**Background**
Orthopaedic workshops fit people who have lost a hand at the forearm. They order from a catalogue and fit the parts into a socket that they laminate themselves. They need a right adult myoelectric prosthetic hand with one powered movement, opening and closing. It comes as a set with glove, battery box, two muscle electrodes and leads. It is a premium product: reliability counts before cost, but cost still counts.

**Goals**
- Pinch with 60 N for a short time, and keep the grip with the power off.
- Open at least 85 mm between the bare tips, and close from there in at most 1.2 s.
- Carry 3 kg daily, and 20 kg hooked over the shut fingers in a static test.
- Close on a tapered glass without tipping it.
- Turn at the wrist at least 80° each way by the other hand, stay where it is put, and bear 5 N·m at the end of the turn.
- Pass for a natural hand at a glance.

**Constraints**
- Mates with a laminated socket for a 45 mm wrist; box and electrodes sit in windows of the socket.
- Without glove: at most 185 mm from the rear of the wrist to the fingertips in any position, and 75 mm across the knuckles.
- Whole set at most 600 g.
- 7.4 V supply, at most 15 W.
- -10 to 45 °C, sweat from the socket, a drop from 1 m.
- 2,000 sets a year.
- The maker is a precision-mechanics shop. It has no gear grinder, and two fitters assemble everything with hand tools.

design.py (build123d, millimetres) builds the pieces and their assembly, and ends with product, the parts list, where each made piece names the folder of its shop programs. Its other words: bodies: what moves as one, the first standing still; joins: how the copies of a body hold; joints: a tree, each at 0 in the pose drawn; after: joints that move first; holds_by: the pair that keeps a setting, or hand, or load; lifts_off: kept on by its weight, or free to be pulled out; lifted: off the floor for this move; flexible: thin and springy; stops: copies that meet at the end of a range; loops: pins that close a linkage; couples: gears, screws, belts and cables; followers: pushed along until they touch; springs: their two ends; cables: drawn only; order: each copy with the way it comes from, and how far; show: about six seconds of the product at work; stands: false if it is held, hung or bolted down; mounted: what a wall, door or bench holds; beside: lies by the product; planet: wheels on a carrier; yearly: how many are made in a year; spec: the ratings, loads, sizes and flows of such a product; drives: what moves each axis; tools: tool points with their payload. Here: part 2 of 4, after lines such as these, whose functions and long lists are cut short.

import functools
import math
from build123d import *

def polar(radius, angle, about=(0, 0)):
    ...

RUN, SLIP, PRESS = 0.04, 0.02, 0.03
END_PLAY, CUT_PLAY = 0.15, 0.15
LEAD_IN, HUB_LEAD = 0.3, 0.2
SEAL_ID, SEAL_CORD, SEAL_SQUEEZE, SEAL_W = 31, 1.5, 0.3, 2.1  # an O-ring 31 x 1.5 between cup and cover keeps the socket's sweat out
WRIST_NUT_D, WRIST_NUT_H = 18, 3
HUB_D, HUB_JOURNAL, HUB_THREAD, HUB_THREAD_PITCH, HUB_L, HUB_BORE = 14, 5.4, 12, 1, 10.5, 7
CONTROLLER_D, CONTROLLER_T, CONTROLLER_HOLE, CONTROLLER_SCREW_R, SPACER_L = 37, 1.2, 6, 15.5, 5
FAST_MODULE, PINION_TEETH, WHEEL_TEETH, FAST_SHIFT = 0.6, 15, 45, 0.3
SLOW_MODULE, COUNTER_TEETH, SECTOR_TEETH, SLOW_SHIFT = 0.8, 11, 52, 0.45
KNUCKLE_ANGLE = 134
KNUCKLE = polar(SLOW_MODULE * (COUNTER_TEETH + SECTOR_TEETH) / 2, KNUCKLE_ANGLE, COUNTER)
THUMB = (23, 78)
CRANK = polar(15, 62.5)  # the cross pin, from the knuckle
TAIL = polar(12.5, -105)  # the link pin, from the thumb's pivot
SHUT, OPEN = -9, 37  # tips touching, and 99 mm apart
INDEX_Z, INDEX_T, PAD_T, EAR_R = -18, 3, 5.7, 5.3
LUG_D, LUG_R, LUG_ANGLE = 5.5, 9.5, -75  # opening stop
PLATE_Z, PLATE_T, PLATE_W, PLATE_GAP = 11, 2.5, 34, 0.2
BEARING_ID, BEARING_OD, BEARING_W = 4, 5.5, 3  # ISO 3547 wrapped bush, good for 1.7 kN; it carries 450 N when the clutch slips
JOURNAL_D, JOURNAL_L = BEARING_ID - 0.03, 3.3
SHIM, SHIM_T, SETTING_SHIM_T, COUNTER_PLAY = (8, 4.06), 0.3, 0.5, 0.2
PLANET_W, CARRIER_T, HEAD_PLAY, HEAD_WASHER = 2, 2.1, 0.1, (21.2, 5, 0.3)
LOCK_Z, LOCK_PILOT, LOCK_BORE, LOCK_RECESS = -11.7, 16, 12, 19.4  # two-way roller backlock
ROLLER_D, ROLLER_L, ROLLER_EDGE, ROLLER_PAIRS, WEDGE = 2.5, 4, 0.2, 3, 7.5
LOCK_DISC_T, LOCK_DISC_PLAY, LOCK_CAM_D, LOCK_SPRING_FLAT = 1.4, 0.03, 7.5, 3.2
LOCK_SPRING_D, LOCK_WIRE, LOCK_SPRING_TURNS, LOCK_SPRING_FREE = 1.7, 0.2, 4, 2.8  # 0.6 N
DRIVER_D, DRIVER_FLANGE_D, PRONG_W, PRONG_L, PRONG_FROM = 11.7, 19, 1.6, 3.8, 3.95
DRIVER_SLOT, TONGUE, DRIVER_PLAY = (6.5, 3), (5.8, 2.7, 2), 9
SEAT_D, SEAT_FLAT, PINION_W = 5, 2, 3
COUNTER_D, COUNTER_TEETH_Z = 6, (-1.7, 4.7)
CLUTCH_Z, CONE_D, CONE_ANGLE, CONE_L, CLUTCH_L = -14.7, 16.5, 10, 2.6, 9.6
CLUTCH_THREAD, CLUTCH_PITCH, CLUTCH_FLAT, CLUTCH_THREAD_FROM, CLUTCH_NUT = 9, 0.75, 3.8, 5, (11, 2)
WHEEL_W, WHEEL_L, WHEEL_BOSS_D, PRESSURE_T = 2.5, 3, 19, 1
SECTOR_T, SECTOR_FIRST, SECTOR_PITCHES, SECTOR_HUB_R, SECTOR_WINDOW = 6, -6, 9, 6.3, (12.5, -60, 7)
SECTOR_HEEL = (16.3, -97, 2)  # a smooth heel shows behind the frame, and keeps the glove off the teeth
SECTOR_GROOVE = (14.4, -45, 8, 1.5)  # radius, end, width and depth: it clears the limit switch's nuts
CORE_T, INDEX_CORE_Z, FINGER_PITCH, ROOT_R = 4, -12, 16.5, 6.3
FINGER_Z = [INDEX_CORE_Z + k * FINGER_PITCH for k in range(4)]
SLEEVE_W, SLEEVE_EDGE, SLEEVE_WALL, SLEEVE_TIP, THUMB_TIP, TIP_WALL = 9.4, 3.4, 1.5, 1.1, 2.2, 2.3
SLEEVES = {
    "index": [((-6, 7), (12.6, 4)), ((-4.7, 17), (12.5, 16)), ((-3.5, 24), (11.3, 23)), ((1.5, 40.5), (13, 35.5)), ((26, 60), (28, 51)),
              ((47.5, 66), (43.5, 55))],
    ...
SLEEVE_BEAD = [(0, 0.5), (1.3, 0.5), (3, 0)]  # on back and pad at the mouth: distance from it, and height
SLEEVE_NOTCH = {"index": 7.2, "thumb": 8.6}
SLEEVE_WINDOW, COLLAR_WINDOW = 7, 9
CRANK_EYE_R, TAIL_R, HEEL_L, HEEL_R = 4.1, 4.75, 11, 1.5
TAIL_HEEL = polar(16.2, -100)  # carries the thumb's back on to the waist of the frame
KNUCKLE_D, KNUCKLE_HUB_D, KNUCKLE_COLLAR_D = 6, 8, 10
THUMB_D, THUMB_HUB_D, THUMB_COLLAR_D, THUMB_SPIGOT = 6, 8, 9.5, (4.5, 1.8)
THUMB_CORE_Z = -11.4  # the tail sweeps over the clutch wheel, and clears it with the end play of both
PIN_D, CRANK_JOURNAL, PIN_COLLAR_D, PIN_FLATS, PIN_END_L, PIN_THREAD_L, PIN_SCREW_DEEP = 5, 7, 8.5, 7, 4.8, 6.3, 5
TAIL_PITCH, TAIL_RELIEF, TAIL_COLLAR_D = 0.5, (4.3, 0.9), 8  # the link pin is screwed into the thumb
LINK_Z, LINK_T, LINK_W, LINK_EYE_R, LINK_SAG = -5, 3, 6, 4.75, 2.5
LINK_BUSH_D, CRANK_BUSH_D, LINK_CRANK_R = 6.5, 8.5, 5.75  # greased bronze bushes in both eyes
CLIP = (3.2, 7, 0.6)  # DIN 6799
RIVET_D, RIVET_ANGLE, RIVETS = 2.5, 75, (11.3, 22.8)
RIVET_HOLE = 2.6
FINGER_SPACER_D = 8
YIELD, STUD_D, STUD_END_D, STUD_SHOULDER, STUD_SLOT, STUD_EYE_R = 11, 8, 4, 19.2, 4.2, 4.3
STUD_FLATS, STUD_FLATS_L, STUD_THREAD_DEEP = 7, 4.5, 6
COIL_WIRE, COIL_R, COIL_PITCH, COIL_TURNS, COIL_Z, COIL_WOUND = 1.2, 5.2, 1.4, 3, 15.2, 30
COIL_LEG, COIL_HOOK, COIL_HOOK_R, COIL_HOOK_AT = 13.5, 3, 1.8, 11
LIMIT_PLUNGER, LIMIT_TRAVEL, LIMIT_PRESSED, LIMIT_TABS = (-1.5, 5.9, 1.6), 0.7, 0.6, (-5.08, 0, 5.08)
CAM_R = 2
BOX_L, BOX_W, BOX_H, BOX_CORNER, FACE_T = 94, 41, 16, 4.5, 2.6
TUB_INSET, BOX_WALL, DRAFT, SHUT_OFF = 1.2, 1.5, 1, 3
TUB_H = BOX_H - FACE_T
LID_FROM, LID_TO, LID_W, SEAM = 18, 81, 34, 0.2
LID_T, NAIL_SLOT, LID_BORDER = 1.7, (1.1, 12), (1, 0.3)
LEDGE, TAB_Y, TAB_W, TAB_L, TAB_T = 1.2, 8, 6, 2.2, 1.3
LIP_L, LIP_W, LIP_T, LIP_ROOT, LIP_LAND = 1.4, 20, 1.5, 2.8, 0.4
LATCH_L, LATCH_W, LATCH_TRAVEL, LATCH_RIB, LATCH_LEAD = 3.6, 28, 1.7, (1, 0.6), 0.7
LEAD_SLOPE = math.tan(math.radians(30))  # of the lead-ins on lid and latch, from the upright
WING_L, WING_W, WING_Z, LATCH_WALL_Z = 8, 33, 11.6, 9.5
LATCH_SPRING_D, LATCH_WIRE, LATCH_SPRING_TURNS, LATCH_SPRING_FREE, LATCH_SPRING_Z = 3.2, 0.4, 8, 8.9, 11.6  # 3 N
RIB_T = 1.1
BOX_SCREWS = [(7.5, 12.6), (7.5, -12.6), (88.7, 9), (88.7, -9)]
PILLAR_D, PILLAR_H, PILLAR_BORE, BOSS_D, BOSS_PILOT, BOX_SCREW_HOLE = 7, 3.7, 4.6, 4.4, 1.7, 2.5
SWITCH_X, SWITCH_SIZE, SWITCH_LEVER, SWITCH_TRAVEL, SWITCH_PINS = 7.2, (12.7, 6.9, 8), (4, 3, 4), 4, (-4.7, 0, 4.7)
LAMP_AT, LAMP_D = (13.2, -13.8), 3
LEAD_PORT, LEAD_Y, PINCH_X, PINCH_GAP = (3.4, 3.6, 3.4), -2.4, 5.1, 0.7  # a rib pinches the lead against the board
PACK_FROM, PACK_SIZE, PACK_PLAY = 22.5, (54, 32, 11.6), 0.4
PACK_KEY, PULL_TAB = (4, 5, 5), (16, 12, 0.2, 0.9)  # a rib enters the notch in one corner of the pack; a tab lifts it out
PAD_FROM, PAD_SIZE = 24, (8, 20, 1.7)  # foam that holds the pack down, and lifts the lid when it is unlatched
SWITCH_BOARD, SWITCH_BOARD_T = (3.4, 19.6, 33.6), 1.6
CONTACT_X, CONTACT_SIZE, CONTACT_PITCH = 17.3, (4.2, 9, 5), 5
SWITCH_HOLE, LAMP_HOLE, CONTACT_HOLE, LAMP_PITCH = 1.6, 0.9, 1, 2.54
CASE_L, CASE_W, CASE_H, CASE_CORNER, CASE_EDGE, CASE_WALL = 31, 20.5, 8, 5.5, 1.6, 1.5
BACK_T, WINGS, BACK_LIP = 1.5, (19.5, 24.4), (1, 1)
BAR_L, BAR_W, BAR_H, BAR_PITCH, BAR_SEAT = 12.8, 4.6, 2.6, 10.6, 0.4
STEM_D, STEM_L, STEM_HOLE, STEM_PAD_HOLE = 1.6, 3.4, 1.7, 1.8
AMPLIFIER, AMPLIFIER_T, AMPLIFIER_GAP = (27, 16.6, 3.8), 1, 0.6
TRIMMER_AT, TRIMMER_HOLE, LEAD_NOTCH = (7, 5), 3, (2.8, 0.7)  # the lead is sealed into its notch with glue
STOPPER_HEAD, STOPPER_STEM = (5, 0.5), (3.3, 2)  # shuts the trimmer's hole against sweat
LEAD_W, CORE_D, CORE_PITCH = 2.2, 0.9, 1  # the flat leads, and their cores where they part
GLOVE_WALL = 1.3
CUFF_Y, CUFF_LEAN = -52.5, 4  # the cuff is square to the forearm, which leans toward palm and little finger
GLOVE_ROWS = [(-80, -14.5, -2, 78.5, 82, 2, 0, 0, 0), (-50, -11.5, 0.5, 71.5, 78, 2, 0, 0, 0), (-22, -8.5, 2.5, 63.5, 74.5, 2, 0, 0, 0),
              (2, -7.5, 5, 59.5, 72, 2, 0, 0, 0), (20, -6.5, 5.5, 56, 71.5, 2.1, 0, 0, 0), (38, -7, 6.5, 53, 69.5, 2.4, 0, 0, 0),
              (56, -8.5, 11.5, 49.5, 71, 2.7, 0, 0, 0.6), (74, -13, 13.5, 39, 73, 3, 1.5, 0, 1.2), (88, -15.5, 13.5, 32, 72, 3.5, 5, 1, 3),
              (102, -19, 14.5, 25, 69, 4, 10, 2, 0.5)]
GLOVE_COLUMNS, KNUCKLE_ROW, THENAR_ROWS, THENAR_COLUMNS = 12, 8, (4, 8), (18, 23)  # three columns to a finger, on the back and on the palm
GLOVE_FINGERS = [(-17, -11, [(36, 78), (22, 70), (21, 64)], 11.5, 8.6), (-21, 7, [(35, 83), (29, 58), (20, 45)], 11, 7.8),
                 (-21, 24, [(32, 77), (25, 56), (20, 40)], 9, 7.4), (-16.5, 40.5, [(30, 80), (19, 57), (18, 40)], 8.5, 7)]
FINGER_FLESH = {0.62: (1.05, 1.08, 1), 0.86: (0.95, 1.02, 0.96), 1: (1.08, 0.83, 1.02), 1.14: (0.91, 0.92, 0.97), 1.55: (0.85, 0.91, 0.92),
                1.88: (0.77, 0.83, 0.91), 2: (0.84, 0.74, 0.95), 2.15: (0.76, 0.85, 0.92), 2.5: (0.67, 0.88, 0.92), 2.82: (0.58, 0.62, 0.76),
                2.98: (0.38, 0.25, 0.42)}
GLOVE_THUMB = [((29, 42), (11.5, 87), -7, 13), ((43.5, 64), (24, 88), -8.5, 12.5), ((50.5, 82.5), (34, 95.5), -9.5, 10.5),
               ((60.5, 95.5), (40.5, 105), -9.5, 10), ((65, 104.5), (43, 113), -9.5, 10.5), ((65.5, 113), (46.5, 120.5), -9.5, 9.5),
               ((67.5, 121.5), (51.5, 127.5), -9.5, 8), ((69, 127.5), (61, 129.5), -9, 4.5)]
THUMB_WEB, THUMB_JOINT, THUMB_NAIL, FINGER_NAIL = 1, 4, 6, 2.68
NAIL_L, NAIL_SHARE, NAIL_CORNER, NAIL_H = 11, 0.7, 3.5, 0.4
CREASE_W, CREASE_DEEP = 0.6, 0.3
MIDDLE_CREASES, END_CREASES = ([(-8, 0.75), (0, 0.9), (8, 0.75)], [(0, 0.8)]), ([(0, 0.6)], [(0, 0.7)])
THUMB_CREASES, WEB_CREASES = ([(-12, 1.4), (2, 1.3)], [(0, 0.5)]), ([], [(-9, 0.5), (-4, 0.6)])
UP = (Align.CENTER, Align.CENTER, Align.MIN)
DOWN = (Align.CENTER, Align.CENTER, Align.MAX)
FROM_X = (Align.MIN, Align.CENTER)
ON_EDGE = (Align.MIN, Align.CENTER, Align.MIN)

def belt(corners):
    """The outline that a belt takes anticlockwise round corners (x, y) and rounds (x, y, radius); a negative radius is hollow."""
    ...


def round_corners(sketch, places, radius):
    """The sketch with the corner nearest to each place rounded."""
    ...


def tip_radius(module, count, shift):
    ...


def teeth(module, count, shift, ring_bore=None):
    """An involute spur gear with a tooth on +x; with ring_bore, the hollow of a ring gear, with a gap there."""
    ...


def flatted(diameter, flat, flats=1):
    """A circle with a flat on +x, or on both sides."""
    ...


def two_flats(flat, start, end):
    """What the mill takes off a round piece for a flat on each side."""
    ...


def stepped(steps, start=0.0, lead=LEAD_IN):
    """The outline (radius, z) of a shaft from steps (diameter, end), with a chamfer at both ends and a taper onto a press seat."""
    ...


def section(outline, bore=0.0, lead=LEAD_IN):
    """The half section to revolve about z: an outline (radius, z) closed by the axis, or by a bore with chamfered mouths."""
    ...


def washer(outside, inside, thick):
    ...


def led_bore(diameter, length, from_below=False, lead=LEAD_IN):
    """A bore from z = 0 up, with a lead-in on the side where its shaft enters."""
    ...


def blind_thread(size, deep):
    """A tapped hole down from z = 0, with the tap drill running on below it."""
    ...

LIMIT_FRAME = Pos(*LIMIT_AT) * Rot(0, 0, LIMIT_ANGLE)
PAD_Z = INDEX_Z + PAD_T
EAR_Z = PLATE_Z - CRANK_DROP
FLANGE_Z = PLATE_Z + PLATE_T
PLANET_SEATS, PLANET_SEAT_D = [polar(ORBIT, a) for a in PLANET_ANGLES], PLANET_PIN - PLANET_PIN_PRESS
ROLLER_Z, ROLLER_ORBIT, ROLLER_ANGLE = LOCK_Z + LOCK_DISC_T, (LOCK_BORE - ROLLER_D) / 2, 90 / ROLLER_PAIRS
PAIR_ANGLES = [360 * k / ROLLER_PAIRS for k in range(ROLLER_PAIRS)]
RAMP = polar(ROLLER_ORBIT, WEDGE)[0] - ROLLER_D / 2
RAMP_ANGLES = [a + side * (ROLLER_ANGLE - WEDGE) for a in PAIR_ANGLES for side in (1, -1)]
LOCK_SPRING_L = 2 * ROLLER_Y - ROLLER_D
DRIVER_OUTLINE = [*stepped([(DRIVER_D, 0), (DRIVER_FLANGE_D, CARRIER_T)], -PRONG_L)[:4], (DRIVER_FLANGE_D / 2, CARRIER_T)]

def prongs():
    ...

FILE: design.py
def make_lock_driver():
    """The second stage's carrier. Its prongs free the rollers, and its slot then takes the shaft along."""
    with BuildPart() as driver:
        revolve(section(DRIVER_OUTLINE), Axis.Z)
        with BuildSketch():
            Circle(DRIVER_FLANGE_D / 2)
            add(prongs(), mode=Mode.SUBTRACT)
        extrude(amount=-PRONG_L, mode=Mode.SUBTRACT)
        Box(*DRIVER_SLOT, CARRIER_T, align=UP, mode=Mode.SUBTRACT)
        with Locations(*PLANET_SEATS):
            add(led_bore(PLANET_SEAT_D, CARRIER_T, lead=HUB_LEAD), mode=Mode.SUBTRACT)
    return driver.part


SEAT_Z = INDEX_Z + INDEX_T + SHIM_T  # the shafts' shoulders, on the shims of the index plate
LOCK_CAM_FROM = ROLLER_Z - SEAT_Z
LOCK_CAM_TO = LOCK_CAM_FROM + ROLLER_L
LOCK_SHAFT = stepped([(JOURNAL_D, 0), (SEAT_D - 2 * RUN, LOCK_Z - SEAT_Z), (LOCK_BORE - LOCK_DISC_PLAY, LOCK_CAM_FROM), (LOCK_CAM_D, LOCK_CAM_TO)],
                     -JOURNAL_L, HUB_LEAD)


def lock_cam(stock=0.0):
    """A ramp for each roller, and a flat under each spring."""
    with BuildSketch(mode=Mode.PRIVATE) as cam:
        Circle(LOCK_BORE / 2)
        for flat, angles in ((RAMP + stock, RAMP_ANGLES), (LOCK_SPRING_FLAT, PAIR_ANGLES)):
            with Locations(*[Location(polar(flat, a), a) for a in angles]):
                Rectangle(LOCK_BORE, LOCK_BORE, align=FROM_X, mode=Mode.SUBTRACT)
    return cam.sketch


def lock_tongue():
    """Its flanks lean by the driver's play, so that the slot bears on faces."""
    with BuildSketch(mode=Mode.PRIVATE) as tongue:
        Rectangle(*TONGUE[:2])
        for side in (1, -1):
            Rectangle(*DRIVER_SLOT, rotation=side * DRIVER_PLAY, mode=Mode.INTERSECT)
    return tongue.sketch


def make_lock_spring():
    """The room that the coil fills between two rollers."""
    return washer(LOCK_SPRING_D, LOCK_SPRING_D - 2 * LOCK_WIRE, LOCK_SPRING_L)


def make_lock_shaft():
    """Carries the drive pinion. A load turns its ramps under three of the rollers, which wedge against the ring."""
    with BuildPart() as shaft:
        revolve(section(LOCK_SHAFT), Axis.Z)
        with BuildSketch(Plane.XY.offset(LOCK_CAM_FROM)):
            Circle(LOCK_BORE / 2)
            add(lock_cam(), mode=Mode.SUBTRACT)
        extrude(amount=ROLLER_L, mode=Mode.SUBTRACT)
        extrude(Pos(0, 0, LOCK_CAM_TO) * lock_tongue(), TONGUE[2])
        with BuildSketch():
            with Locations((SEAT_FLAT - RUN, 0)):
                Rectangle(SEAT_D, SEAT_D, align=FROM_X)
        extrude(amount=LOCK_Z - SEAT_Z, mode=Mode.SUBTRACT)
    return shaft.part


def make_drive_pinion():
    with BuildPart() as pinion:
        with BuildSketch():
            add(teeth(FAST_MODULE, PINION_TEETH, FAST_SHIFT))
            add(flatted(SEAT_D, SEAT_FLAT), mode=Mode.SUBTRACT)
        extrude(amount=PINION_W)
    return pinion.part


CLUTCH_TOP = CLUTCH_Z + CLUTCH_L
UPPER_BEARING_Z = FLANGE_Z - INDEX_T
COUNTER_TEETH_AT = [z - SEAT_Z for z in COUNTER_TEETH_Z]
COUNTER_SHOULDER = UPPER_BEARING_Z - SETTING_SHIM_T - COUNTER_PLAY - SEAT_Z
COUNTERSHAFT = stepped([(JOURNAL_D, 0), (SEAT_D + SLIP, CLUTCH_TOP - SEAT_Z), (COUNTER_D, COUNTER_SHOULDER),
                        (JOURNAL_D, COUNTER_SHOULDER + JOURNAL_L)], -JOURNAL_L)


def make_countershaft():
    with BuildPart() as shaft:
        revolve(section(COUNTERSHAFT), Axis.Z)
        with BuildSketch(Plane.XY.offset(COUNTER_TEETH_AT[0])):
            add(teeth(SLOW_MODULE, COUNTER_TEETH, SLOW_SHIFT))
        extrude(amount=COUNTER_TEETH_AT[1] - COUNTER_TEETH_AT[0])
        with BuildSketch():
            with Locations((SEAT_FLAT, 0)):
                Rectangle(SEAT_D, SEAT_D, align=FROM_X)
        extrude(amount=CLUTCH_TOP - SEAT_Z, mode=Mode.SUBTRACT)
    return shaft.part


def cone_radius(z):
    return CONE_D / 2 - z * math.tan(math.radians(CONE_ANGLE))


CLUTCH_OUTLINE = [(cone_radius(0), 0), (cone_radius(CONE_L), CONE_L), (CLUTCH_THREAD / 2, CONE_L), *stepped([(CLUTCH_THREAD, CLUTCH_L)])[2:]]


def make_clutch_hub():
    with BuildPart() as hub:
        revolve(section(CLUTCH_OUTLINE), Axis.Z)
        extrude(flatted(SEAT_D, SEAT_FLAT), CLUTCH_L, mode=Mode.SUBTRACT)
        add(two_flats(CLUTCH_FLAT, CONE_L, CLUTCH_L), mode=Mode.SUBTRACT)
    return hub.part


def make_clutch_wheel():
    with BuildPart() as wheel:
        extrude(teeth(FAST_MODULE, WHEEL_TEETH, -FAST_SHIFT), WHEEL_W)
        Cylinder(WHEEL_BOSS_D / 2, WHEEL_L, align=UP)
        Cone(cone_radius(0), cone_radius(WHEEL_L), WHEEL_L, align=UP, mode=Mode.SUBTRACT)
    return wheel.part


def make_pressure_washer():
    with BuildPart() as ring:
        Cylinder(WHEEL_BOSS_D / 2, PRESSURE_T, align=UP)
        extrude(flatted(CLUTCH_THREAD + 2 * CUT_PLAY, CLUTCH_FLAT + CUT_PLAY, 2), PRESSURE_T, mode=Mode.SUBTRACT)
    return ring.part


SECTOR_PITCH = 360 / SECTOR_TEETH
SECTOR_TURN = KNUCKLE_ANGLE - 180 + SECTOR_PITCH / 2  # the sector's x is the tooth next to the line of centres
SECTOR_EDGES = [(SECTOR_FIRST + k - 0.5) * SECTOR_PITCH for k in (0, SECTOR_PITCHES)]
SECTOR_TIP_R = tip_radius(SLOW_MODULE, SECTOR_TEETH, -SLOW_SHIFT)
SECTOR_PIN, PIN_BORE = tuple(Vector(CRANK).rotate(Axis.Z, -SECTOR_TURN))[:2], PIN_D + SLIP  # the pin's thread passes


def sector_blank(tip_r):
    root_r, (heel_at, heel_angle, heel_r) = SECTOR_TIP_R - 2.25 * SLOW_MODULE, SECTOR_HEEL
    back, front = SECTOR_EDGES
    with BuildSketch(mode=Mode.PRIVATE) as blank:
        add(belt([(0, 0, SECTOR_HUB_R), (*polar(heel_at, heel_angle - SECTOR_TURN), heel_r), polar(heel_at + heel_r, back), polar(2 * tip_r, back),
                  polar(2 * tip_r, front), polar(root_r - 1, front), (*polar(14, front + 48), -4), (*SECTOR_PIN, CRANK_EYE_R)]))
        Circle(tip_r, mode=Mode.INTERSECT)
        with Locations(polar(SECTOR_WINDOW[0], SECTOR_WINDOW[1] - SECTOR_TURN)):
            Circle(SECTOR_WINDOW[2] / 2, mode=Mode.SUBTRACT)
    return blank.sketch


def sector_groove():
    radius, end, wide, _ = SECTOR_GROOVE
    with BuildSketch(mode=Mode.PRIVATE) as groove:
        SlotArc(Edge.make_circle(radius, start_angle=SECTOR_HEEL[1] - 20 - SECTOR_TURN, end_angle=end - SECTOR_TURN), wide)
    return groove.sketch


def make_sector():
    with BuildPart() as sector:
        with BuildSketch():
            add(teeth(SLOW_MODULE, SECTOR_TEETH, -SLOW_SHIFT))
            add(sector_blank(SECTOR_TIP_R + 1), mode=Mode.INTERSECT)
        extrude(amount=SECTOR_T)
        extrude(Pos(0, 0, SECTOR_T) * sector_groove(), SECTOR_GROOVE[3], (0, 0, -1), mode=Mode.SUBTRACT)
        for place, diameter, lead in (((0, 0), KNUCKLE_HUB_D, LEAD_IN), (SECTOR_PIN, PIN_BORE, HUB_LEAD)):
            with Locations(place):
                add(led_bore(diameter, SECTOR_T, True, lead), mode=Mode.SUBTRACT)
    return sector.part


# ---------------------------------------------------------------- digits (origin on the pivot)

def blade(digit):
    """The two edges of a digit's core, from the sleeve's mouth to its tip: the sleeve's outline less its wall."""
    stations, edges = [[Vector(p) for p in station] for station in SLEEVES[digit]], [[], []]
    for side in (0, 1):
        for k, station in enumerate(stations):
            near = (stations[max(k - 1, 0)][side], stations[min(k + 1, len(stations) - 1)][side])
            across = (station[1 - side] - station[side]).normalized()
            lean = min(abs(across.cross((p - station[side]).normalized()).Z) for p in near if p != station[side])
            point = station[side] + across * (SLEEVE_WALL / lean)
            if k == len(stations) - 1:
                point -= (point - edges[side][-1]).normalized() * (TIP_WALL / lean)
            edges[side].append(point)
    return [[(p.X, p.Y) for p in edge] for edge in edges]


RIVET_AT = [polar(r, RIVET_ANGLE) for r in RIVETS]
HEEL_ANGLE = LUG_ANGLE - OPEN - math.degrees(math.asin((LUG_D / 2 + HEEL_R) / LUG_R))
CAM_OPEN = (LIMIT_FRAME * Pos(LIMIT_PLUNGER[0], LIMIT_PLUNGER[1] - LIMIT_PRESSED + CAM_R)).position - Vector(KNUCKLE)
CAM = tuple(CAM_OPEN.rotate(Axis.Z, -OPEN))[:2]
CORE_HOLES = {
    "index": [((0, 0), KNUCKLE_HUB_D), (CRANK, PIN_D)],
    "middle": [((0, 0), KNUCKLE_HUB_D), (CRANK, PIN_BORE)],
    "ring": [((0, 0), KNUCKLE_HUB_D), *[(p, RIVET_HOLE) for p in RIVET_AT]],
    "little": [((0, 0), KNUCKLE_HUB_D), *[(p, RIVET_HOLE) for p in RIVET_AT]],
    "thumb": [((0, 0), THUMB_HUB_D), (TAIL, PIN_D)],  # M5 x 0.5 in the tail
}
ENTERED_FROM_BELOW = ("middle", "little")
CRANK_L, CRANK_BEARING = math.hypot(*CRANK), math.degrees(math.atan2(CRANK[1], CRANK[0]))
STUD_SLACK = math.degrees((STUD_SLOT - STUD_END_D) / 2 / CRANK_L)
STUD_WAY = (CRANK_BEARING - YIELD + STUD_SLACK, CRANK_BEARING - STUD_SLACK)


def core_outline(digit):
    back, pad = blade(digit)
    root = (0, 0, ROOT_R)
    lower = {"index": [(*polar(HEEL_L - HEEL_R, HEEL_ANGLE), HEEL_R), (*polar(ROOT_R + 1, HEEL_ANGLE + 20), -0.99), root],
             "middle": [root, (*CAM, CAM_R), root, (*CRANK, CRANK_EYE_R)],
             "ring": [root, (*polar(CRANK_L, STUD_WAY[0]), STUD_EYE_R)],
             "thumb": [root, (*TAIL, TAIL_R), (*TAIL_HEEL, HEEL_R)]}.get(digit, [root])
    return round_corners(belt(lower + pad + back[::-1]), [pad[-1], back[-1]], 0.8)


def stud_slot():
    with BuildSketch(mode=Mode.PRIVATE) as slot:
        SlotArc(Edge.make_circle(CRANK_L, start_angle=STUD_WAY[0], end_angle=STUD_WAY[1]), STUD_SLOT)
    return slot.sketch


def core_blank(digit):
    with BuildSketch(mode=Mode.PRIVATE) as blank:
        add(core_outline(digit))
        if digit == "ring":
            add(stud_slot(), mode=Mode.SUBTRACT)
    return blank.sketch


def digit_core(digit):
    with BuildPart() as core:
        extrude(core_blank(digit), CORE_T)
        for place, diameter in CORE_HOLES[digit]:
            with Locations(place):
                add(led_bore(diameter, CORE_T, digit in ENTERED_FROM_BELOW), mode=Mode.SUBTRACT)
    return core.part


@functools.cache
def sleeve_body(digit, notched=True):
    mouth, *beyond = [[Vector(p) for p in station] for station in SLEEVES[digit]]
    bead = [([a + (b - a).normalized() * along for a, b in zip(mouth, beyond[0])], high) for along, high in SLEEVE_BEAD]
    sections = []
    for (back, pad), high in ([(mouth, 0)] if digit in SLEEVE_NOTCH else bead) + [(station, 0) for station in beyond]:
        across = pad - back
        plane = Plane(back + across / 2, x_dir=across, z_dir=across.rotate(Axis.Z, 90))
        with BuildSketch(plane, mode=Mode.PRIVATE) as station:
            RectangleRounded(across.length + 2 * high, SLEEVE_W, min(SLEEVE_EDGE, 0.47 * across.length))
        sections.append(station.sketch)
    with BuildPart(mode=Mode.PRIVATE) as body:
        loft(sections, ruled=True)
        fillet(body.faces().filter_by(GeomType.PLANE).sort_by_distance(plane.origin)[0].edges(), THUMB_TIP if digit == "thumb" else SLEEVE_TIP)
        if notched and digit in SLEEVE_NOTCH:
            Cylinder(SLEEVE_NOTCH[digit], 2 * SLEEVE_W, mode=Mode.SUBTRACT)
        if notched and digit == "index":
            with Locations(CRANK):
                Cylinder(SLEEVE_WINDOW / 2, 2 * SLEEVE_W, mode=Mode.SUBTRACT)  # round the cross pin's screw
                Cylinder(COLLAR_WINDOW / 2, SLEEVE_W, align=UP, mode=Mode.SUBTRACT)  # and its collar
    return body.part


def digit_sleeve(digit):
    with BuildPart() as sleeve:
        add(sleeve_body(digit))
        extrude(core_outline(digit), CORE_T / 2, both=True, mode=Mode.SUBTRACT)
    return sleeve.part


def make_index_finger():
    return digit_core("index")


def make_middle_finger():
    return digit_core("middle")


def make_ring_finger():
    return digit_core("ring")


def make_little_finger():
    return digit_core("little")


def make_thumb():
    return digit_core("thumb")


def make_index_sleeve():
    return digit_sleeve("index")


def make_middle_sleeve():
    return digit_sleeve("middle")


def make_ring_sleeve():
    return digit_sleeve("ring")


def make_little_sleeve():
    return digit_sleeve("little")


def make_thumb_sleeve():
    return digit_sleeve("thumb")


CORE_TOP, THUMB_TOP = INDEX_CORE_Z + CORE_T, THUMB_CORE_Z + CORE_T
SECTOR_Z = FINGER_Z[1] - SECTOR_T
KNUCKLE_HUB = stepped([(KNUCKLE_HUB_D - SLIP, 0), (KNUCKLE_COLLAR_D, SECTOR_Z - CORE_TOP), (KNUCKLE_HUB_D - SLIP, PLATE_Z - END_PLAY - CORE_TOP)],
                      PAD_Z + END_PLAY - CORE_TOP)
OUTER_HUB_Z, OUTER_HUB_BORE = FINGER_Z[2] + CORE_T, KNUCKLE_D + 0.03  # acetal takes more play
OUTER_HUB = stepped([(KNUCKLE_HUB_D - RUN, 0), (KNUCKLE_COLLAR_D, FINGER_PITCH - CORE_T), (KNUCKLE_HUB_D - RUN, FINGER_PITCH + END_PLAY)],
                    FLANGE_Z + END_PLAY - OUTER_HUB_Z)
THUMB_HUB = stepped([(THUMB_HUB_D + PRESS, 0), (THUMB_COLLAR_D, EAR_Z - END_PLAY - THUMB_TOP)], PAD_Z + END_PLAY - THUMB_TOP)


def hub(outline, bore):
    with BuildPart() as bush:
        revolve(section(outline, bore, HUB_LEAD), Axis.Z)
    return bush.part


def make_knuckle_hub():
    return hub(KNUCKLE_HUB, KNUCKLE_D)


def make_outer_hub():
    return hub(OUTER_HUB, OUTER_HUB_BORE)


def make_thumb_hub():
    return hub(THUMB_HUB, THUMB_D)


LINK_SHOULDER, TAIL_SHOULDER = (LINK_Z - 0.1 - top for top in (CORE_TOP, THUMB_TOP))
STUD_Z = FINGER_Z[1] + CORE_T
CROSS_PIN = stepped([(PIN_D - SLIP, 0), (PIN_COLLAR_D, LINK_SHOULDER), (CRANK_JOURNAL - RUN, SECTOR_Z - CORE_TOP),
                     (PIN_D, STUD_Z + PIN_END_L - CORE_TOP)], 0.2 - CORE_T)
CLIP_Z = LINK_Z + LINK_T + 0.1
LINK_PIN = stepped([(PIN_D, -TAIL_RELIEF[1]), (TAIL_RELIEF[0], 0), (TAIL_COLLAR_D, TAIL_SHOULDER), (PIN_D - RUN, CLIP_Z - THUMB_TOP),
                    (CLIP[0], CLIP_Z + CLIP[2] + 0.1 - THUMB_TOP), (PIN_D - RUN, CLIP_Z + CLIP[2] + 1.1 - THUMB_TOP)], 0.1 - CORE_T)
STUD = stepped([(STUD_D, STUD_SHOULDER - STUD_Z), (STUD_END_D, FINGER_Z[2] + CORE_T - 0.2 - STUD_Z)])


def make_cross_pin():
    with BuildPart() as pin:
        revolve(section(CROSS_PIN), Axis.Z)
        add(two_flats(PIN_FLATS / 2, 0, LINK_SHOULDER), mode=Mode.SUBTRACT)
        with Locations(Location((0, 0, CROSS_PIN[0][1]), (180, 0, 0))):
            add(blind_thread(3, PIN_SCREW_DEEP), mode=Mode.SUBTRACT)
    return pin.part


def make_link_pin():
    """Screwed into the thumb with thread lock, until its collar seats."""
    with BuildPart() as pin:
        revolve(section(LINK_PIN), Axis.Z)
        add(two_flats(STUD_FLATS / 2, 0, TAIL_SHOULDER), mode=Mode.SUBTRACT)
    return pin.part


def make_finger_stud():
    """The cross pin's nut, tightened to 4 N m with thread lock; its end runs in the ring finger's slot."""
    with BuildPart() as stud:
        revolve(section(STUD), Axis.Z)
        add(two_flats(STUD_FLATS / 2, 0, STUD_FLATS_L), mode=Mode.SUBTRACT)
        with Locations(Rot(180, 0, 0)):
            add(blind_thread(PIN_D, STUD_THREAD_DEEP), mode=Mode.SUBTRACT)
    return stud.part


def coil_path():
    """Where the finger spring's legs leave its coil, in degrees, and its hook: one leg lies on the stud, the other on the ring finger's back."""
    mouth = Vector(blade("ring")[0][0])
    outward = mouth.normalized().rotate(Axis.Z, math.degrees(math.acos(ROOT_R / mouth.length)))
    hook = outward * (ROOT_R + COIL_WIRE / 2) + outward.rotate(Axis.Z, -90) * COIL_HOOK_AT
    start = CRANK_BEARING + math.degrees(math.acos((COIL_R + (COIL_WIRE + STUD_D) / 2) / CRANK_L))
    return start, 360 * COIL_TURNS + math.degrees(math.atan2(hook.Y, hook.X) - math.acos(COIL_R / hook.length)), hook


COIL_START, COIL_END, COIL_HOOK_PLACE = coil_path()
COIL_RISE = COIL_PITCH * (COIL_END - COIL_START) / 360
COIL_ARM = math.sqrt(COIL_HOOK_PLACE.length ** 2 - COIL_R ** 2) - COIL_HOOK_R
COIL_TIPS = [polar(COIL_LEG, COIL_START - 90, polar(COIL_R, COIL_START)) + (0,),
             (COIL_HOOK_PLACE.X, COIL_HOOK_PLACE.Y, COIL_RISE + COIL_HOOK_R + COIL_HOOK)]


def make_finger_spring():
    arcs = 12 * COIL_TURNS
    turns = [(*polar(COIL_R, COIL_START + (COIL_END - COIL_START) * k / arcs), COIL_RISE * k / arcs) for k in range(arcs + 1)]
    with BuildPart() as spring:
        with BuildLine() as wire:
            run = Line(COIL_TIPS[0], turns[0])
            for point in [*turns[1:], (*polar(COIL_ARM, COIL_END + 90, turns[-1]), COIL_RISE), Vector(COIL_TIPS[1]) - Vector(0, 0, COIL_HOOK)]:
                run = TangentArc(run @ 1, point, tangent=run % 1)
            Line(run @ 1, run @ 1 + run % 1 * COIL_HOOK)
        with BuildSketch(Plane(COIL_TIPS[0], z_dir=Vector(polar(1, COIL_START + 90)))):
            Circle(COIL_WIRE / 2)
        sweep(path=wire.wire())
    return spring.part


CRANK_AT = (KNUCKLE[0] + CRANK[0], KNUCKLE[1] + CRANK[1])
TAIL_AT = (THUMB[0] + TAIL[0], THUMB[1] + TAIL[1])
LINK_L = math.dist(CRANK_AT, TAIL_AT)
LINK_ANGLE = math.degrees(math.atan2(TAIL_AT[1] - CRANK_AT[1], TAIL_AT[0] - CRANK_AT[0]))
LINK_EYES = [(0, LINK_CRANK_R, CRANK_BUSH_D), (LINK_L, LINK_EYE_R, LINK_BUSH_D)]


def link_outline():
    with BuildSketch(mode=Mode.PRIVATE) as outline:
        SlotArc(Edge.make_three_point_arc((0, 0), (LINK_L / 2, -LINK_SAG), (LINK_L, 0)), LINK_W)
        for x, radius, _ in LINK_EYES:
            with Locations((x, 0)):
                Circle(radius)
        fillet(outline.vertices().filter_by_position(Axis.X, 1, LINK_L - 1).filter_by(lambda v: abs(v.Y) > 1), LINK_T)
    return outline.sketch


def make_link():
    with BuildPart() as link:
        extrude(link_outline(), LINK_T)
        for x, _, bore in LINK_EYES:
            with Locations((x, 0)):
                add(led_bore(bore, LINK_T, True, HUB_LEAD), mode=Mode.SUBTRACT)
    return link.part


LINK_BUSH, CRANK_BUSH = (stepped([(seat + PRESS, LINK_T)], 0, HUB_LEAD) for seat in (LINK_BUSH_D, CRANK_BUSH_D))


def make_link_bush():
    return hub(LINK_BUSH, PIN_D)


def make_crank_bush():
    return hub(CRANK_BUSH, CRANK_JOURNAL)


FINGER_GAP = FINGER_PITCH - CORE_T
FINGER_SPACER = stepped([(FINGER_SPACER_D, FINGER_GAP)], 0, HUB_LEAD)


def make_finger_spacer():
    return hub(FINGER_SPACER, RIVET_HOLE)


# ---------------------------------------------------------------- battery box (origin on the table, under the middle of the cable end)

LID_UNDER, TAB_TOP = BOX_H - LID_T, TUB_H - SEAM / 2
LATCH_FROM = LID_TO + 0.1
LATCH_TO = LATCH_FROM + LATCH_L
TUB_END = BOX_L - TUB_INSET - BOX_WALL
BOARD_TOP = PILLAR_H + SWITCH_BOARD_T
LAMP_PINS = [(LAMP_AT[0] + side * LAMP_PITCH / 2, LAMP_AT[1]) for side in (-1, 1)]
CONTACT_PINS = [(CONTACT_X, side * CONTACT_PITCH / 2) for side in (1, -1)]


def face_openings():
    with BuildSketch(mode=Mode.PRIVATE) as openings:
        with Locations((LID_FROM, 0)):
            Rectangle(LATCH_TO + LATCH_TRAVEL - LID_FROM, LATCH_W, align=FROM_X)
        with Locations((LID_FROM + LEDGE, 0)):  # a ledge stays under each corner of the lid
            Rectangle(LID_TO - LID_FROM - 2 * LEDGE, LID_W, align=FROM_X)
        with Locations((SWITCH_X, 0)):
            RectangleRounded(SWITCH_LEVER[1] + 1.4, SWITCH_LEVER[0] + SWITCH_TRAVEL + 1, 0.5)
        with Locations(LAMP_AT):
            Circle(LAMP_D / 2 + 0.15)
    return openings.sketch

def make_box_face():
    with BuildPart() as face:
        with BuildSketch(Plane.XY.offset(TUB_H)):
            RectangleRounded(BOX_L, BOX_W, BOX_CORNER, align=FROM_X)
        extrude(amount=FACE_T, taper=DRAFT)
        fillet(face.edges().group_by(Axis.Z)[-1], 0.8)
        extrude(face_openings(), BOX_H, mode=Mode.SUBTRACT)
        with Locations((LID_FROM, 0, LID_UNDER)):
            Box(LID_TO - LID_FROM, LID_W, LID_T, align=ON_EDGE, mode=Mode.SUBTRACT)
        with Locations((LID_FROM, 0, BOX_H - LID_BORDER[1])):  # a shallow step runs along both sides of the lid
            Box(LID_TO - LID_FROM, LID_W + 2 * LID_BORDER[0], LID_BORDER[1], align=ON_EDGE, mode=Mode.SUBTRACT)
        for x, y in BOX_SCREWS:
            foot = BOARD_TOP if x < LID_FROM else PILLAR_H
            with Locations((x, y, foot)):
                Cone(BOSS_D / 2 - 0.15, BOSS_D / 2, TUB_H - foot, align=UP)
                Cone(BOSS_PILOT / 2 + 0.04, BOSS_PILOT / 2 - 0.04, TUB_H - foot, align=UP, mode=Mode.SUBTRACT)
    return face.part


def tub_pillars(diameter, height):
    with BuildPart(mode=Mode.PRIVATE) as pillars:
        with Locations(*BOX_SCREWS):
            Cone(diameter / 2 + 0.06, diameter / 2, height, align=UP)
    return pillars.part


def tub_room():
    """The hollow of the tub, less the pillars and ribs that stand in it."""
    inset = TUB_INSET + BOX_WALL
    guide_y, trough_y = (LATCH_W + WING_W) / 4, (LATCH_SPRING_D + RIB_T) / 2 + 0.2
    ribs = [(PACK_FROM + PACK_SIZE[0] + 0.1, RIB_T, 0, PACK_SIZE[1] / 2, LATCH_WALL_Z),  # behind the battery
            (PACK_FROM, PACK_KEY[0] - 1, (PACK_SIZE[1] - PACK_KEY[1]) / 2, RIB_T, BOX_WALL + PACK_KEY[2] - PACK_PLAY),  # its key
            (PINCH_X - RIB_T / 2, RIB_T, LEAD_Y, LEAD_PORT[1], PILLAR_H - PINCH_GAP),  # under the lead
            (LATCH_TO + 3.2, RIB_T, 0, 2 * trough_y, LATCH_SPRING_Z - LATCH_SPRING_D / 2 - 0.1)]  # under the spring
    for side in (1, -1):
        ribs += [(PACK_FROM + PACK_SIZE[0] * k / 4, RIB_T, side * (PACK_SIZE[1] / 2 + PACK_PLAY + RIB_T), 2 * RIB_T, LATCH_WALL_Z)
                 for k in (1, 3)]  # beside the battery
        ribs += [(LATCH_FROM - RIB_T, BOX_L - inset - LATCH_FROM + RIB_T + 1, side * guide_y, RIB_T, WING_Z - 0.1),  # the latch slides on these
                 (LATCH_FROM - RIB_T - 0.05, RIB_T + 0.05, side * guide_y, RIB_T + 0.2, TUB_H - 0.2),  # and stops here
                 (LATCH_TO + LATCH_TRAVEL + 0.3, 5.5, side * trough_y, RIB_T, TUB_H - 0.2)]
    with BuildPart(mode=Mode.PRIVATE) as room:
        with BuildSketch(Plane.XY.offset(TUB_H)):
            with Locations((inset, 0)):
                RectangleRounded(BOX_L - 2 * inset, BOX_W - 2 * inset, BOX_CORNER - inset, align=FROM_X)
        extrude(amount=BOX_WALL - TUB_H, taper=DRAFT)
        fillet(room.edges().group_by(Axis.Z)[0], 0.5)
        add(tub_pillars(PILLAR_D, PILLAR_H), mode=Mode.SUBTRACT)
        for x, long, y, wide, high in ribs:
            with BuildSketch(Plane.XY.offset(high)):
                with Locations((x, y)):
                    Rectangle(long, wide, align=FROM_X)
            extrude(amount=1 - high, taper=-DRAFT / 2 - 0.1, mode=Mode.SUBTRACT)
    return room.part


def lead_port():
    with BuildPart(mode=Mode.PRIVATE) as port:
        with BuildSketch():
            with Locations((TUB_INSET, LEAD_Y)):
                Rectangle(2 * LEAD_PORT[0], LEAD_PORT[1])
        extrude(amount=LEAD_PORT[2], taper=SHUT_OFF)
    return port.part


def make_box_tub():
    with BuildPart() as tub:
        with BuildSketch(Plane.XY.offset(TUB_H)):
            with Locations((TUB_INSET, 0)):
                RectangleRounded(BOX_L - 2 * TUB_INSET, BOX_W - 2 * TUB_INSET, BOX_CORNER - TUB_INSET, align=FROM_X)
        extrude(amount=-TUB_H, taper=DRAFT)
        fillet(tub.edges().group_by(Axis.Z)[0], BOX_WALL)
        add(tub_room(), mode=Mode.SUBTRACT)
        add(tub_pillars(PILLAR_BORE, PILLAR_H - BOX_WALL), mode=Mode.SUBTRACT)
        with Locations(*BOX_SCREWS):
            Cylinder(BOX_SCREW_HOLE / 2, PILLAR_H, align=UP, mode=Mode.SUBTRACT)
        add(lead_port(), mode=Mode.SUBTRACT)
    return tub.part


def make_battery_lid():
    start, end, under = LID_FROM + SEAM, LID_TO - SEAM, LID_UNDER
    with BuildPart() as lid:
        with Locations((start, 0, under)):
            Box(end - start, LID_W - 2 * SEAM, LID_T, align=ON_EDGE)
        with BuildSketch(Plane.XZ.offset(TAB_Y), Plane.XZ.offset(-TAB_Y)):  # the tabs that hook under the face
            Polygon((start, under), (start, TAB_TOP), (start - TAB_L, TAB_TOP), (start - TAB_L + LIP_LAND, TAB_TOP - TAB_T),
                    (start + TAB_T, TAB_TOP - TAB_T), (start + TAB_T + LIP_LAND, under), align=None)
        extrude(amount=TAB_W / 2, both=True)
        with BuildSketch(Plane.XZ):  # the lip that the latch holds down, with its lead-in
            Polygon((end - LIP_ROOT, under), (end - LIP_ROOT + LIP_LAND, under - LIP_T),
                    (end + LIP_L - (LIP_T - LIP_LAND) * LEAD_SLOPE, under - LIP_T), (end + LIP_L, under - LIP_LAND), (end + LIP_L, under), align=None)
        extrude(amount=LIP_W / 2, both=True)
        with Locations((end, 0, under)):
            Box(2 * NAIL_SLOT[0], NAIL_SLOT[1], LID_T, align=UP, mode=Mode.SUBTRACT)
    return lid.part


def make_lid_pad():
    """Drawn at its free thickness."""
    with BuildPart() as pad:
        with BuildSketch():
            RectangleRounded(*PAD_SIZE[:2], 1.5, align=FROM_X)
        extrude(amount=PAD_SIZE[2])
    return pad.part


LATCH_UNDER, WING_TOP = LID_UNDER + SEAM / 2, TUB_H - SEAM / 2
LATCH_HALF = LATCH_W / 2 - SEAM


def make_lid_latch():
    wall, (rib_w, rib_h), lean = LATCH_TO - BOX_WALL, LATCH_RIB, SEAM / 2
    with BuildPart() as latch:
        with BuildSketch(Plane.XZ):  # bar with its lead-in and thumb rib, and the wall that the spring presses on
            Polygon((LATCH_FROM, LATCH_UNDER), (wall, LATCH_UNDER), (wall + lean, LATCH_WALL_Z), (LATCH_TO - lean, LATCH_WALL_Z),
                    (LATCH_TO, LATCH_UNDER), (LATCH_TO, BOX_H + rib_h), (LATCH_TO - rib_w, BOX_H + rib_h), (LATCH_TO - rib_w - rib_h / 2, BOX_H),
                    (LATCH_FROM + LATCH_LEAD, BOX_H), (LATCH_FROM, BOX_H - LATCH_LEAD / LEAD_SLOPE), align=None)
        extrude(amount=LATCH_HALF, both=True)
        for side in (1, -1):
            with Locations((LATCH_FROM, side * (LATCH_HALF - BOX_WALL / 2), WING_Z)):
                Box(LATCH_L, BOX_WALL, LATCH_UNDER - WING_Z, align=ON_EDGE)
            with Locations((LATCH_FROM, side * (LATCH_HALF + WING_W / 2) / 2, WING_Z)):
                Box(WING_L, WING_W / 2 - LATCH_HALF, WING_TOP - WING_Z, align=ON_EDGE)  # runs under the face
    return latch.part


LATCH_SPRING_L = TUB_END - SEAM / 4 - LATCH_TO


def make_latch_spring():
    """The room that the coil fills as fitted."""
    return washer(LATCH_SPRING_D, LATCH_SPRING_D - 2 * LATCH_WIRE, LATCH_SPRING_L)


def make_switch_board():
    with BuildPart() as board:
        with BuildSketch():
            with Locations((SWITCH_BOARD[0], 0)):
                RectangleRounded(SWITCH_BOARD[1] - SWITCH_BOARD[0], SWITCH_BOARD[2], 2, align=FROM_X)
            for places, diameter in ((BOX_SCREWS[:2], BOX_SCREW_HOLE), ([(SWITCH_X, y) for y in SWITCH_PINS], SWITCH_HOLE), (LAMP_PINS, LAMP_HOLE),
                                     (CONTACT_PINS, CONTACT_HOLE)):
                with Locations(*places):
                    Circle(diameter / 2, mode=Mode.SUBTRACT)
        extrude(amount=SWITCH_BOARD_T)
    return board.part


# ---------------------------------------------------------------- electrodes (origin on the table, bars up)

BAR_X = (-BAR_PITCH, 0, BAR_PITCH)
CASE_TOP = BACK_T + CASE_H
AMPLIFIER_Z = CASE_TOP - CASE_WALL - AMPLIFIER_GAP  # its bare side; the parts hang below


def case_room():
    with BuildPart(mode=Mode.PRIVATE) as room:
        with BuildSketch():
            RectangleRounded(CASE_L - 2 * CASE_WALL, CASE_W - 2 * CASE_WALL, CASE_CORNER - CASE_WALL)
        extrude(amount=CASE_H - CASE_WALL, taper=DRAFT)
        fillet(room.edges().group_by(Axis.Z)[-1], 0.4)
        with Locations(*[(x, 0, CASE_H - CASE_WALL) for x in BAR_X]):
            Cylinder(STEM_D, AMPLIFIER_GAP, align=DOWN, mode=Mode.SUBTRACT)  # the board lies on these
    return room.part


def lead_notch():
    with BuildPart(mode=Mode.PRIVATE) as notch:
        with BuildSketch():
            with Locations((-CASE_L / 2 + CASE_WALL, 0)):
                Rectangle(2 * CASE_WALL + 1, LEAD_NOTCH[0])
        extrude(amount=LEAD_NOTCH[1], taper=SHUT_OFF)
    return notch.part


def make_electrode_case():
    with BuildPart() as case:
        with BuildSketch():
            RectangleRounded(CASE_L, CASE_W, CASE_CORNER)
        extrude(amount=CASE_H, taper=DRAFT)
        fillet(case.edges().group_by(Axis.Z)[-1], CASE_EDGE)
        add(case_room(), mode=Mode.SUBTRACT)
        add(lead_notch(), mode=Mode.SUBTRACT)
        with BuildSketch(Plane.XY.offset(CASE_H)):
            with Locations(*[(x, 0) for x in BAR_X]):
                SlotOverall(BAR_L + SEAM, BAR_W + SEAM, rotation=90)
        extrude(amount=-BAR_SEAT, mode=Mode.SUBTRACT)
        with Locations(*[(x, 0, CASE_H) for x in BAR_X]):
            Cylinder(STEM_HOLE / 2, 2 * CASE_WALL, align=DOWN, mode=Mode.SUBTRACT)
    return case.part


def make_electrode_back():
    inset = CASE_WALL + 0.1
    with BuildPart() as back:
        with BuildSketch():
            RectangleRounded(CASE_L, CASE_W, CASE_CORNER)
            RectangleRounded(*WINGS, 0.8)  # the wings rest on the socket's wall
        extrude(amount=BACK_T)
        with BuildSketch(Plane.XY.offset(BACK_T)):
            RectangleRounded(CASE_L - 2 * inset, CASE_W - 2 * inset, CASE_CORNER - inset)
            RectangleRounded(CASE_L - 2 * (inset + BACK_LIP[0]), CASE_W - 2 * (inset + BACK_LIP[0]), CASE_CORNER - inset - BACK_LIP[0],
                             mode=Mode.SUBTRACT)
            with Locations((-CASE_L / 2, 0)):
                Rectangle(4 * inset, LEAD_NOTCH[0], mode=Mode.SUBTRACT)
        extrude(amount=BACK_LIP[1])
        with Locations(TRIMMER_AT):
            Cylinder(TRIMMER_HOLE / 2, BACK_T, align=UP, mode=Mode.SUBTRACT)
            Cylinder(STOPPER_HEAD[0] / 2 + SEAM, STOPPER_HEAD[1], align=UP, mode=Mode.SUBTRACT)
    return back.part


def make_contact_bar():
    with BuildPart() as bar:
        with BuildSketch():
            SlotOverall(BAR_L, BAR_W, rotation=90)
        extrude(amount=BAR_H)
        fillet(bar.edges().group_by(Axis.Z)[-1], BAR_W / 2 - 0.4)
        Cylinder(STEM_D / 2, STEM_L, align=DOWN)
        chamfer(bar.edges().sort_by(Axis.Z)[0], LEAD_IN)
    return bar.part


def make_amplifier_board():
    with BuildPart() as board:
        with BuildSketch():
            RectangleRounded(*AMPLIFIER)
            with Locations(*[(x, 0) for x in BAR_X]):
                Circle(STEM_PAD_HOLE / 2, mode=Mode.SUBTRACT)
        extrude(amount=AMPLIFIER_T)
    return board.part


# ---------------------------------------------------------------- glove

CUFF = Plane((0, CUFF_Y, 0), z_dir=(math.tan(math.radians(CUFF_LEAN)), 1, math.tan(math.radians(CUFF_LEAN))))
THUMB_STATIONS = [(Vector(*back, z), Vector(*pad, z), half) for back, pad, z, half in GLOVE_THUMB]


def finger_station(finger, along, back=1.0, pad=1.0, wide=1.0):
    """A section of a glove's finger: point on the back, point on the pad side, half the width. At a joint it halves the bend."""
    x, z, bones, deep, half = finger
    middle, facing = Vector(x, GLOVE_ROWS[KNUCKLE_ROW][0], z), bones[0][1] + 90
    for k, (length, angle) in enumerate(bones):
        middle += Vector(polar(length * min(max(along - k, 0), 1), angle))
    for k, (lower, upper) in enumerate(zip(bones, bones[1:])):
        facing += (upper[1] - lower[1]) * min(max(along - k - 0.5, 0), 1)
    return middle + Vector(polar(deep * back, facing)), middle - Vector(polar(deep * pad, facing)), half * wide


def palm_ring(y, x, z, thick, wide, full, arch, rise, tendon):
    """Across the back from the index side, and home across the palm; round at a fullness of 2, and spaced as the fingers at 4."""
    back, palm, flat = [], [], (full - 2) / 2
    for k in range(GLOVE_COLUMNS):
        share = (k + 0.5) / GLOVE_COLUMNS
        u = flat * (2 * share - 1) - (1 - flat) * math.cos(math.pi * share)
        middle, out = Vector(x + arch * u * u, y, z + u * wide / 2), Vector(thick / 2, rise) * (1 - abs(u) ** full) ** (1 / full)
        back.append(middle - out - Vector(tendon * (k % 3 == 1), 0))
        palm.append(middle + out)
    return back + palm[::-1]


@functools.cache
def glove_cage():
    """The glove's form as a net of quads: sections along forearm and palm, with five digits drawn out of it."""
    points, quads = [], []

    def band(lower, upper):
        return [(lower[k - 1], lower[k], upper[k], upper[k - 1]) for k in range(len(lower))]

    def ring(places):
        points.extend(places)
        return list(range(len(points) - len(places), len(points)))

    def digit(loop, stations, start, sense=1):
        step = sense * 360 / len(loop)
        spokes = [polar(3 / (2 + math.cos(math.radians(step))), start + k * step) for k in range(len(loop))]  # the net stands off its skin
        for back, pad, half in stations:
            middle = (back + pad) / 2
            upper = ring([middle + (back - middle) * across + Vector(0, 0, half * aside) for across, aside in spokes])
            quads.extend(band(loop, upper))
            loop = upper
        ahead = (middle - sum(stations[-2][:2], Vector()) / 2).normalized()
        tip, = ring([middle + ahead * 0.4 * half])
        quads.extend((tip, loop[k - 1], loop[k], loop[(k + 1) % len(loop)]) for k in range(0, len(loop), 2))

    rings = [ring(palm_ring(*row)) for row in GLOVE_ROWS]
    (low, high), (first, last) = THENAR_ROWS, THENAR_COLUMNS
    for level, (lower, upper) in enumerate(zip(rings, rings[1:])):
        quads.extend(quad for k, quad in enumerate(band(lower, upper)) if not (low <= level < high and first < k <= last))
    end, top = rings[0], rings[-1]
    quads.extend((end[k + 1], end[k], end[-k - 1], end[-k - 2]) for k in range(GLOVE_COLUMNS - 1))
    quads.extend((top[k], top[k + 1], top[-k - 2], top[-k - 1]) for k in range(2, GLOVE_COLUMNS - 1, 3))  # webs
    for k, finger in zip(range(0, GLOVE_COLUMNS, 3), GLOVE_FINGERS):
        digit(top[k:k + 3] + top[::-1][k:k + 3][::-1], [finger_station(finger, along, *flesh) for along, flesh in FINGER_FLESH.items()], -60)
    thenar = [*rings[low][first:last], *[row[last] for row in rings[low:high]],
              *rings[high][last:first:-1], *[row[first] for row in rings[high:low:-1]]]
    digit(thenar, THUMB_STATIONS, 50, -1)
    neighbours = {p: [quad[quad.index(p) - 1] for quad in quads if p in quad] for p in thenar}
    for _ in range(2):  # the ball of the thumb blends into the palm
        points = [sum((points[n] for n in neighbours[k]), Vector()) / len(neighbours[k]) if k in neighbours else p for k, p in enumerate(points)]
    return points, quads


def net_handles(points, quads):
    """For each quad's corner the inner control point of its smooth patch; and for each point of the net its place on the skin, and the normal there."""
    round_it = {}
    for quad in quads:
        for k in range(4):
            round_it.setdefault(quad[k], []).append((quad[(k + 1) % 4], quad[(k + 2) % 4], quad[k - 1]))
    handles = {(p, after): (points[p] * len(fan) + (points[after] + points[before]) * 2 + points[across]) / (len(fan) + 5)
               for p, fan in round_it.items() for after, across, before in fan}
    on_skin = {p: sum((handles[p, after] for after, _, _ in fan), Vector()) / len(fan) for p, fan in round_it.items()}
    normals = {p: sum(((handles[p, a] - on_skin[p]).cross(handles[p, b] - on_skin[p]) for a, _, b in fan), Vector()).normalized()
               for p, fan in round_it.items()}
    return handles, on_skin, normals


def drawn_to(points, quads, goal, rounds):
    """The net moved so that its smooth skin comes to the goal's points."""
    for _ in range(rounds):
        on_skin = net_handles(points, quads)[1]
        points = [p + goal[k] - on_skin[k] if k in on_skin else p for k, p in enumerate(points)]
    return points


@functools.cache
def glove_body(wall):
    """The smooth hand form, wall inside the glove's outer face; it runs on past the cuff."""
    points, quads = glove_cage()
    _, on_skin, normals = net_handles(points, quads)
    points = drawn_to(points, quads, {k: on_skin[k] - normals[k] * wall for k in on_skin}, 6)
    handles, on_skin, _ = net_handles(points, quads)
    beside = {(quad[k], quad[k - 1]): quad[(k + 1) % 4] for quad in quads for k in range(4)}
    faces = []
    for quad in quads:
        poles = [[None] * 4 for _ in range(4)]
        for here, after, far in zip(quad, quad[1:] + quad[:1], quad[2:] + quad[:2]):
            poles[0][0], poles[1][1] = on_skin[here], handles[here, after]
            poles[0][1] = (handles[here, after] + handles[here, beside[here, after]]) / 2
            poles[0][2] = (handles[after, far] + handles[after, here]) / 2
            poles = [list(row) for row in zip(*poles)][::-1]
        faces.append(Face.make_bezier_surface(poles))
    return Solid(Shell(faces)).fix()


def across_digit(start, toward, slant=0):
    """A section's plane: x runs from one side of the digit toward the other, and y across its width."""
    out = (toward - start).rotate(Axis.Z, slant)
    return Plane(start, out, out.cross(Vector(0, 0, 1)))


def glove_nails():
    with BuildPart(mode=Mode.PRIVATE) as nails:
        for back, pad, half in [THUMB_STATIONS[THUMB_NAIL], *[finger_station(finger, FINGER_NAIL) for finger in GLOVE_FINGERS]]:
            with BuildSketch(across_digit((back + pad) / 2, back) * Rot(0, 90, 0)):
                RectangleRounded(NAIL_L, 2 * half * NAIL_SHARE, NAIL_CORNER)
            extrude(amount=(back - pad).length)
        add(glove_body(-NAIL_H), mode=Mode.INTERSECT)
    return nails.part


def glove_creases():
    joints = [(THUMB_STATIONS[THUMB_WEB], WEB_CREASES), (THUMB_STATIONS[THUMB_JOINT], THUMB_CREASES),
              *[(finger_station(finger, joint, *FINGER_FLESH[joint]), fans) for finger in GLOVE_FINGERS
                for joint, fans in ((1, MIDDLE_CREASES), (2, END_CREASES))]]
    with BuildPart(mode=Mode.PRIVATE) as creases:
        for (back, pad, half), fans in joints:
            for start, toward, fan in zip((pad, back), (back, pad), fans):
                for slant, share in fan:
                    with BuildSketch(across_digit(start, toward, slant)):
                        with Locations(((back - pad).length, 0)):
                            Rectangle((back - pad).length * share, 2 * half * share)
        extrude(amount=CREASE_W / 2, both=True)
        add(glove_body(CREASE_DEEP), mode=Mode.SUBTRACT)
    return creases.part


@functools.cache
def glove_form():
    """The hand with its raised nails and its creases, from the cuff on."""
    with BuildPart(mode=Mode.PRIVATE) as form:
        add(glove_body(0))
        add(glove_nails())
        add(glove_creases(), mode=Mode.SUBTRACT)
        split(bisect_by=CUFF)
    return form.part


def make_glove():
    with BuildPart() as glove:
        add(glove_form())
        add(glove_body(GLOVE_WALL), mode=Mode.SUBTRACT)
    return glove.part


# ---------------------------------------------------------------- bought parts, to their catalogue sizes

PAN_HEADS = {2: (4, 1.6), 2.2: (4.2, 1.8), 2.5: (5, 2.1), 3: (5.6, 2.4), 4: (8, 3.1)}  # ISO 7045


def pan_screw(size, length):
    head, high = PAN_HEADS[size]
    with BuildPart() as screw:
        Cylinder(head / 2, high, align=UP)
        fillet(screw.edges().sort_by(Axis.Z)[-1], 0.6 * high)
        Cylinder(size / 2, length, align=DOWN)
        chamfer(screw.edges().sort_by(Axis.Z)[0], 0.12 * size)
        with BuildSketch(Plane.XY.offset(high)):
            Rectangle(0.55 * head, 0.14 * head)
            Rectangle(0.14 * head, 0.55 * head)
        extrude(amount=-0.6 * high, mode=Mode.SUBTRACT)
    return screw.part


SUNK_HEADS = {2: (4.48, 1.3), 3: (6.72, 2)}  # ISO 10642: head and key


def sunk_screw(size, length):
    head, key = SUNK_HEADS[size]
    with BuildPart() as screw:
        revolve(section([(0.4 * size, -length), (size / 2, 0.1 * size - length), (size / 2, (size - head) / 2), (head / 2, 0)]), Axis.Z)
        with BuildSketch():
            RegularPolygon(key / 2, 6, major_radius=False)
        extrude(amount=-0.4 * size, mode=Mode.SUBTRACT)
    return screw.part


def make_gearhead_screw():  # ISO 4762 M2 x 20
    with BuildPart() as screw:
        revolve(section(stepped([(2, 0), (3.8, 2)], -20, 0.2)), Axis.Z)
        with BuildSketch(Plane.XY.offset(2)):
            RegularPolygon(1.5 / 2, 6, major_radius=False)
        extrude(amount=-1.1, mode=Mode.SUBTRACT)
    return screw.part


def hex_nut(size, flats, high):
    with BuildPart() as nut:
        with BuildSketch():
            RegularPolygon(flats / 2, 6, major_radius=False)
        extrude(amount=high)
        revolve(section(stepped([(1.16 * flats, high)], 0, 0.08 * flats), size, 0), Axis.Z, mode=Mode.INTERSECT)
    return nut.part


def make_board_standoff():
    with BuildPart() as standoff:
        with BuildSketch():
            RegularPolygon(2, 6, major_radius=False)
        extrude(amount=SPACER_L)
        revolve(section([(0.76, -3), (1, -2.76), (1, -0.6), (0.74, -0.6), (0.74, 0)]), Axis.Z)
        with Locations((0, 0, SPACER_L)):
            Cylinder(2 / 2, 3.5, align=DOWN, mode=Mode.SUBTRACT)
    return standoff.part


def make_wrist_nut():
    with BuildPart() as nut:
        revolve(section(stepped([(WRIST_NUT_D, WRIST_NUT_H)]), HUB_THREAD, 0), Axis.Z)
        with PolarLocations(WRIST_NUT_D / 2, 4):
            Box(2.4, 2.5, WRIST_NUT_H, align=UP, mode=Mode.SUBTRACT)
    return nut.part


def disc_spring(outside, inside, thick, high):
    """Drawn unloaded."""
    with BuildPart() as disc:
        with BuildSketch(Plane.XZ):
            Polygon((outside / 2, 0), (outside / 2, thick), (inside / 2, high), (inside / 2, high - thick), align=None)
            fillet(vertices(), 0.12 * thick)
        revolve(axis=Axis.Z)
    return disc.part


def make_bearing_bush():
    with BuildPart() as bush:
        revolve(section(stepped([(BEARING_OD, BEARING_W)], 0, 0.2), BEARING_ID, 0.15), Axis.Z)
        Box(BEARING_OD, 0.14, BEARING_W, align=ON_EDGE, mode=Mode.SUBTRACT)  # the strip's joint
    return bush.part


def roller(diameter, length):
    with BuildPart() as pin:
        Cylinder(diameter / 2, length, align=UP)
        fillet(pin.edges().filter_by(GeomType.CIRCLE), ROLLER_EDGE)
    return pin.part


def make_lead_seal():
    """Potting fills the box's port round the lead."""
    with BuildPart() as seal:
        add(lead_port())
        with BuildSketch(Plane.XZ):
            with Locations((TUB_INSET + SEAM, 0)):
                RectangleRounded(BOX_H, BOX_H, BOX_WALL, align=Align.MIN)
        extrude(amount=BOX_W, both=True, mode=Mode.INTERSECT)
        with Locations((0, LEAD_Y, LEAD_PORT[2] - CORE_D)):
            Box(PINCH_X, LEAD_W, CORE_D, align=ON_EDGE, mode=Mode.SUBTRACT)
    return seal.part


def make_cover_o_ring():
    """Drawn unsqueezed."""
    with BuildPart() as ring:
        Torus((SEAL_ID + SEAL_CORD) / 2, SEAL_CORD / 2)
    return ring.part


def make_trimmer_stopper():
    with BuildPart() as stopper:
        revolve(section(stepped([STOPPER_HEAD, (STOPPER_STEM[0], STOPPER_HEAD[1] + STOPPER_STEM[1])])), Axis.Z)
    return stopper.part
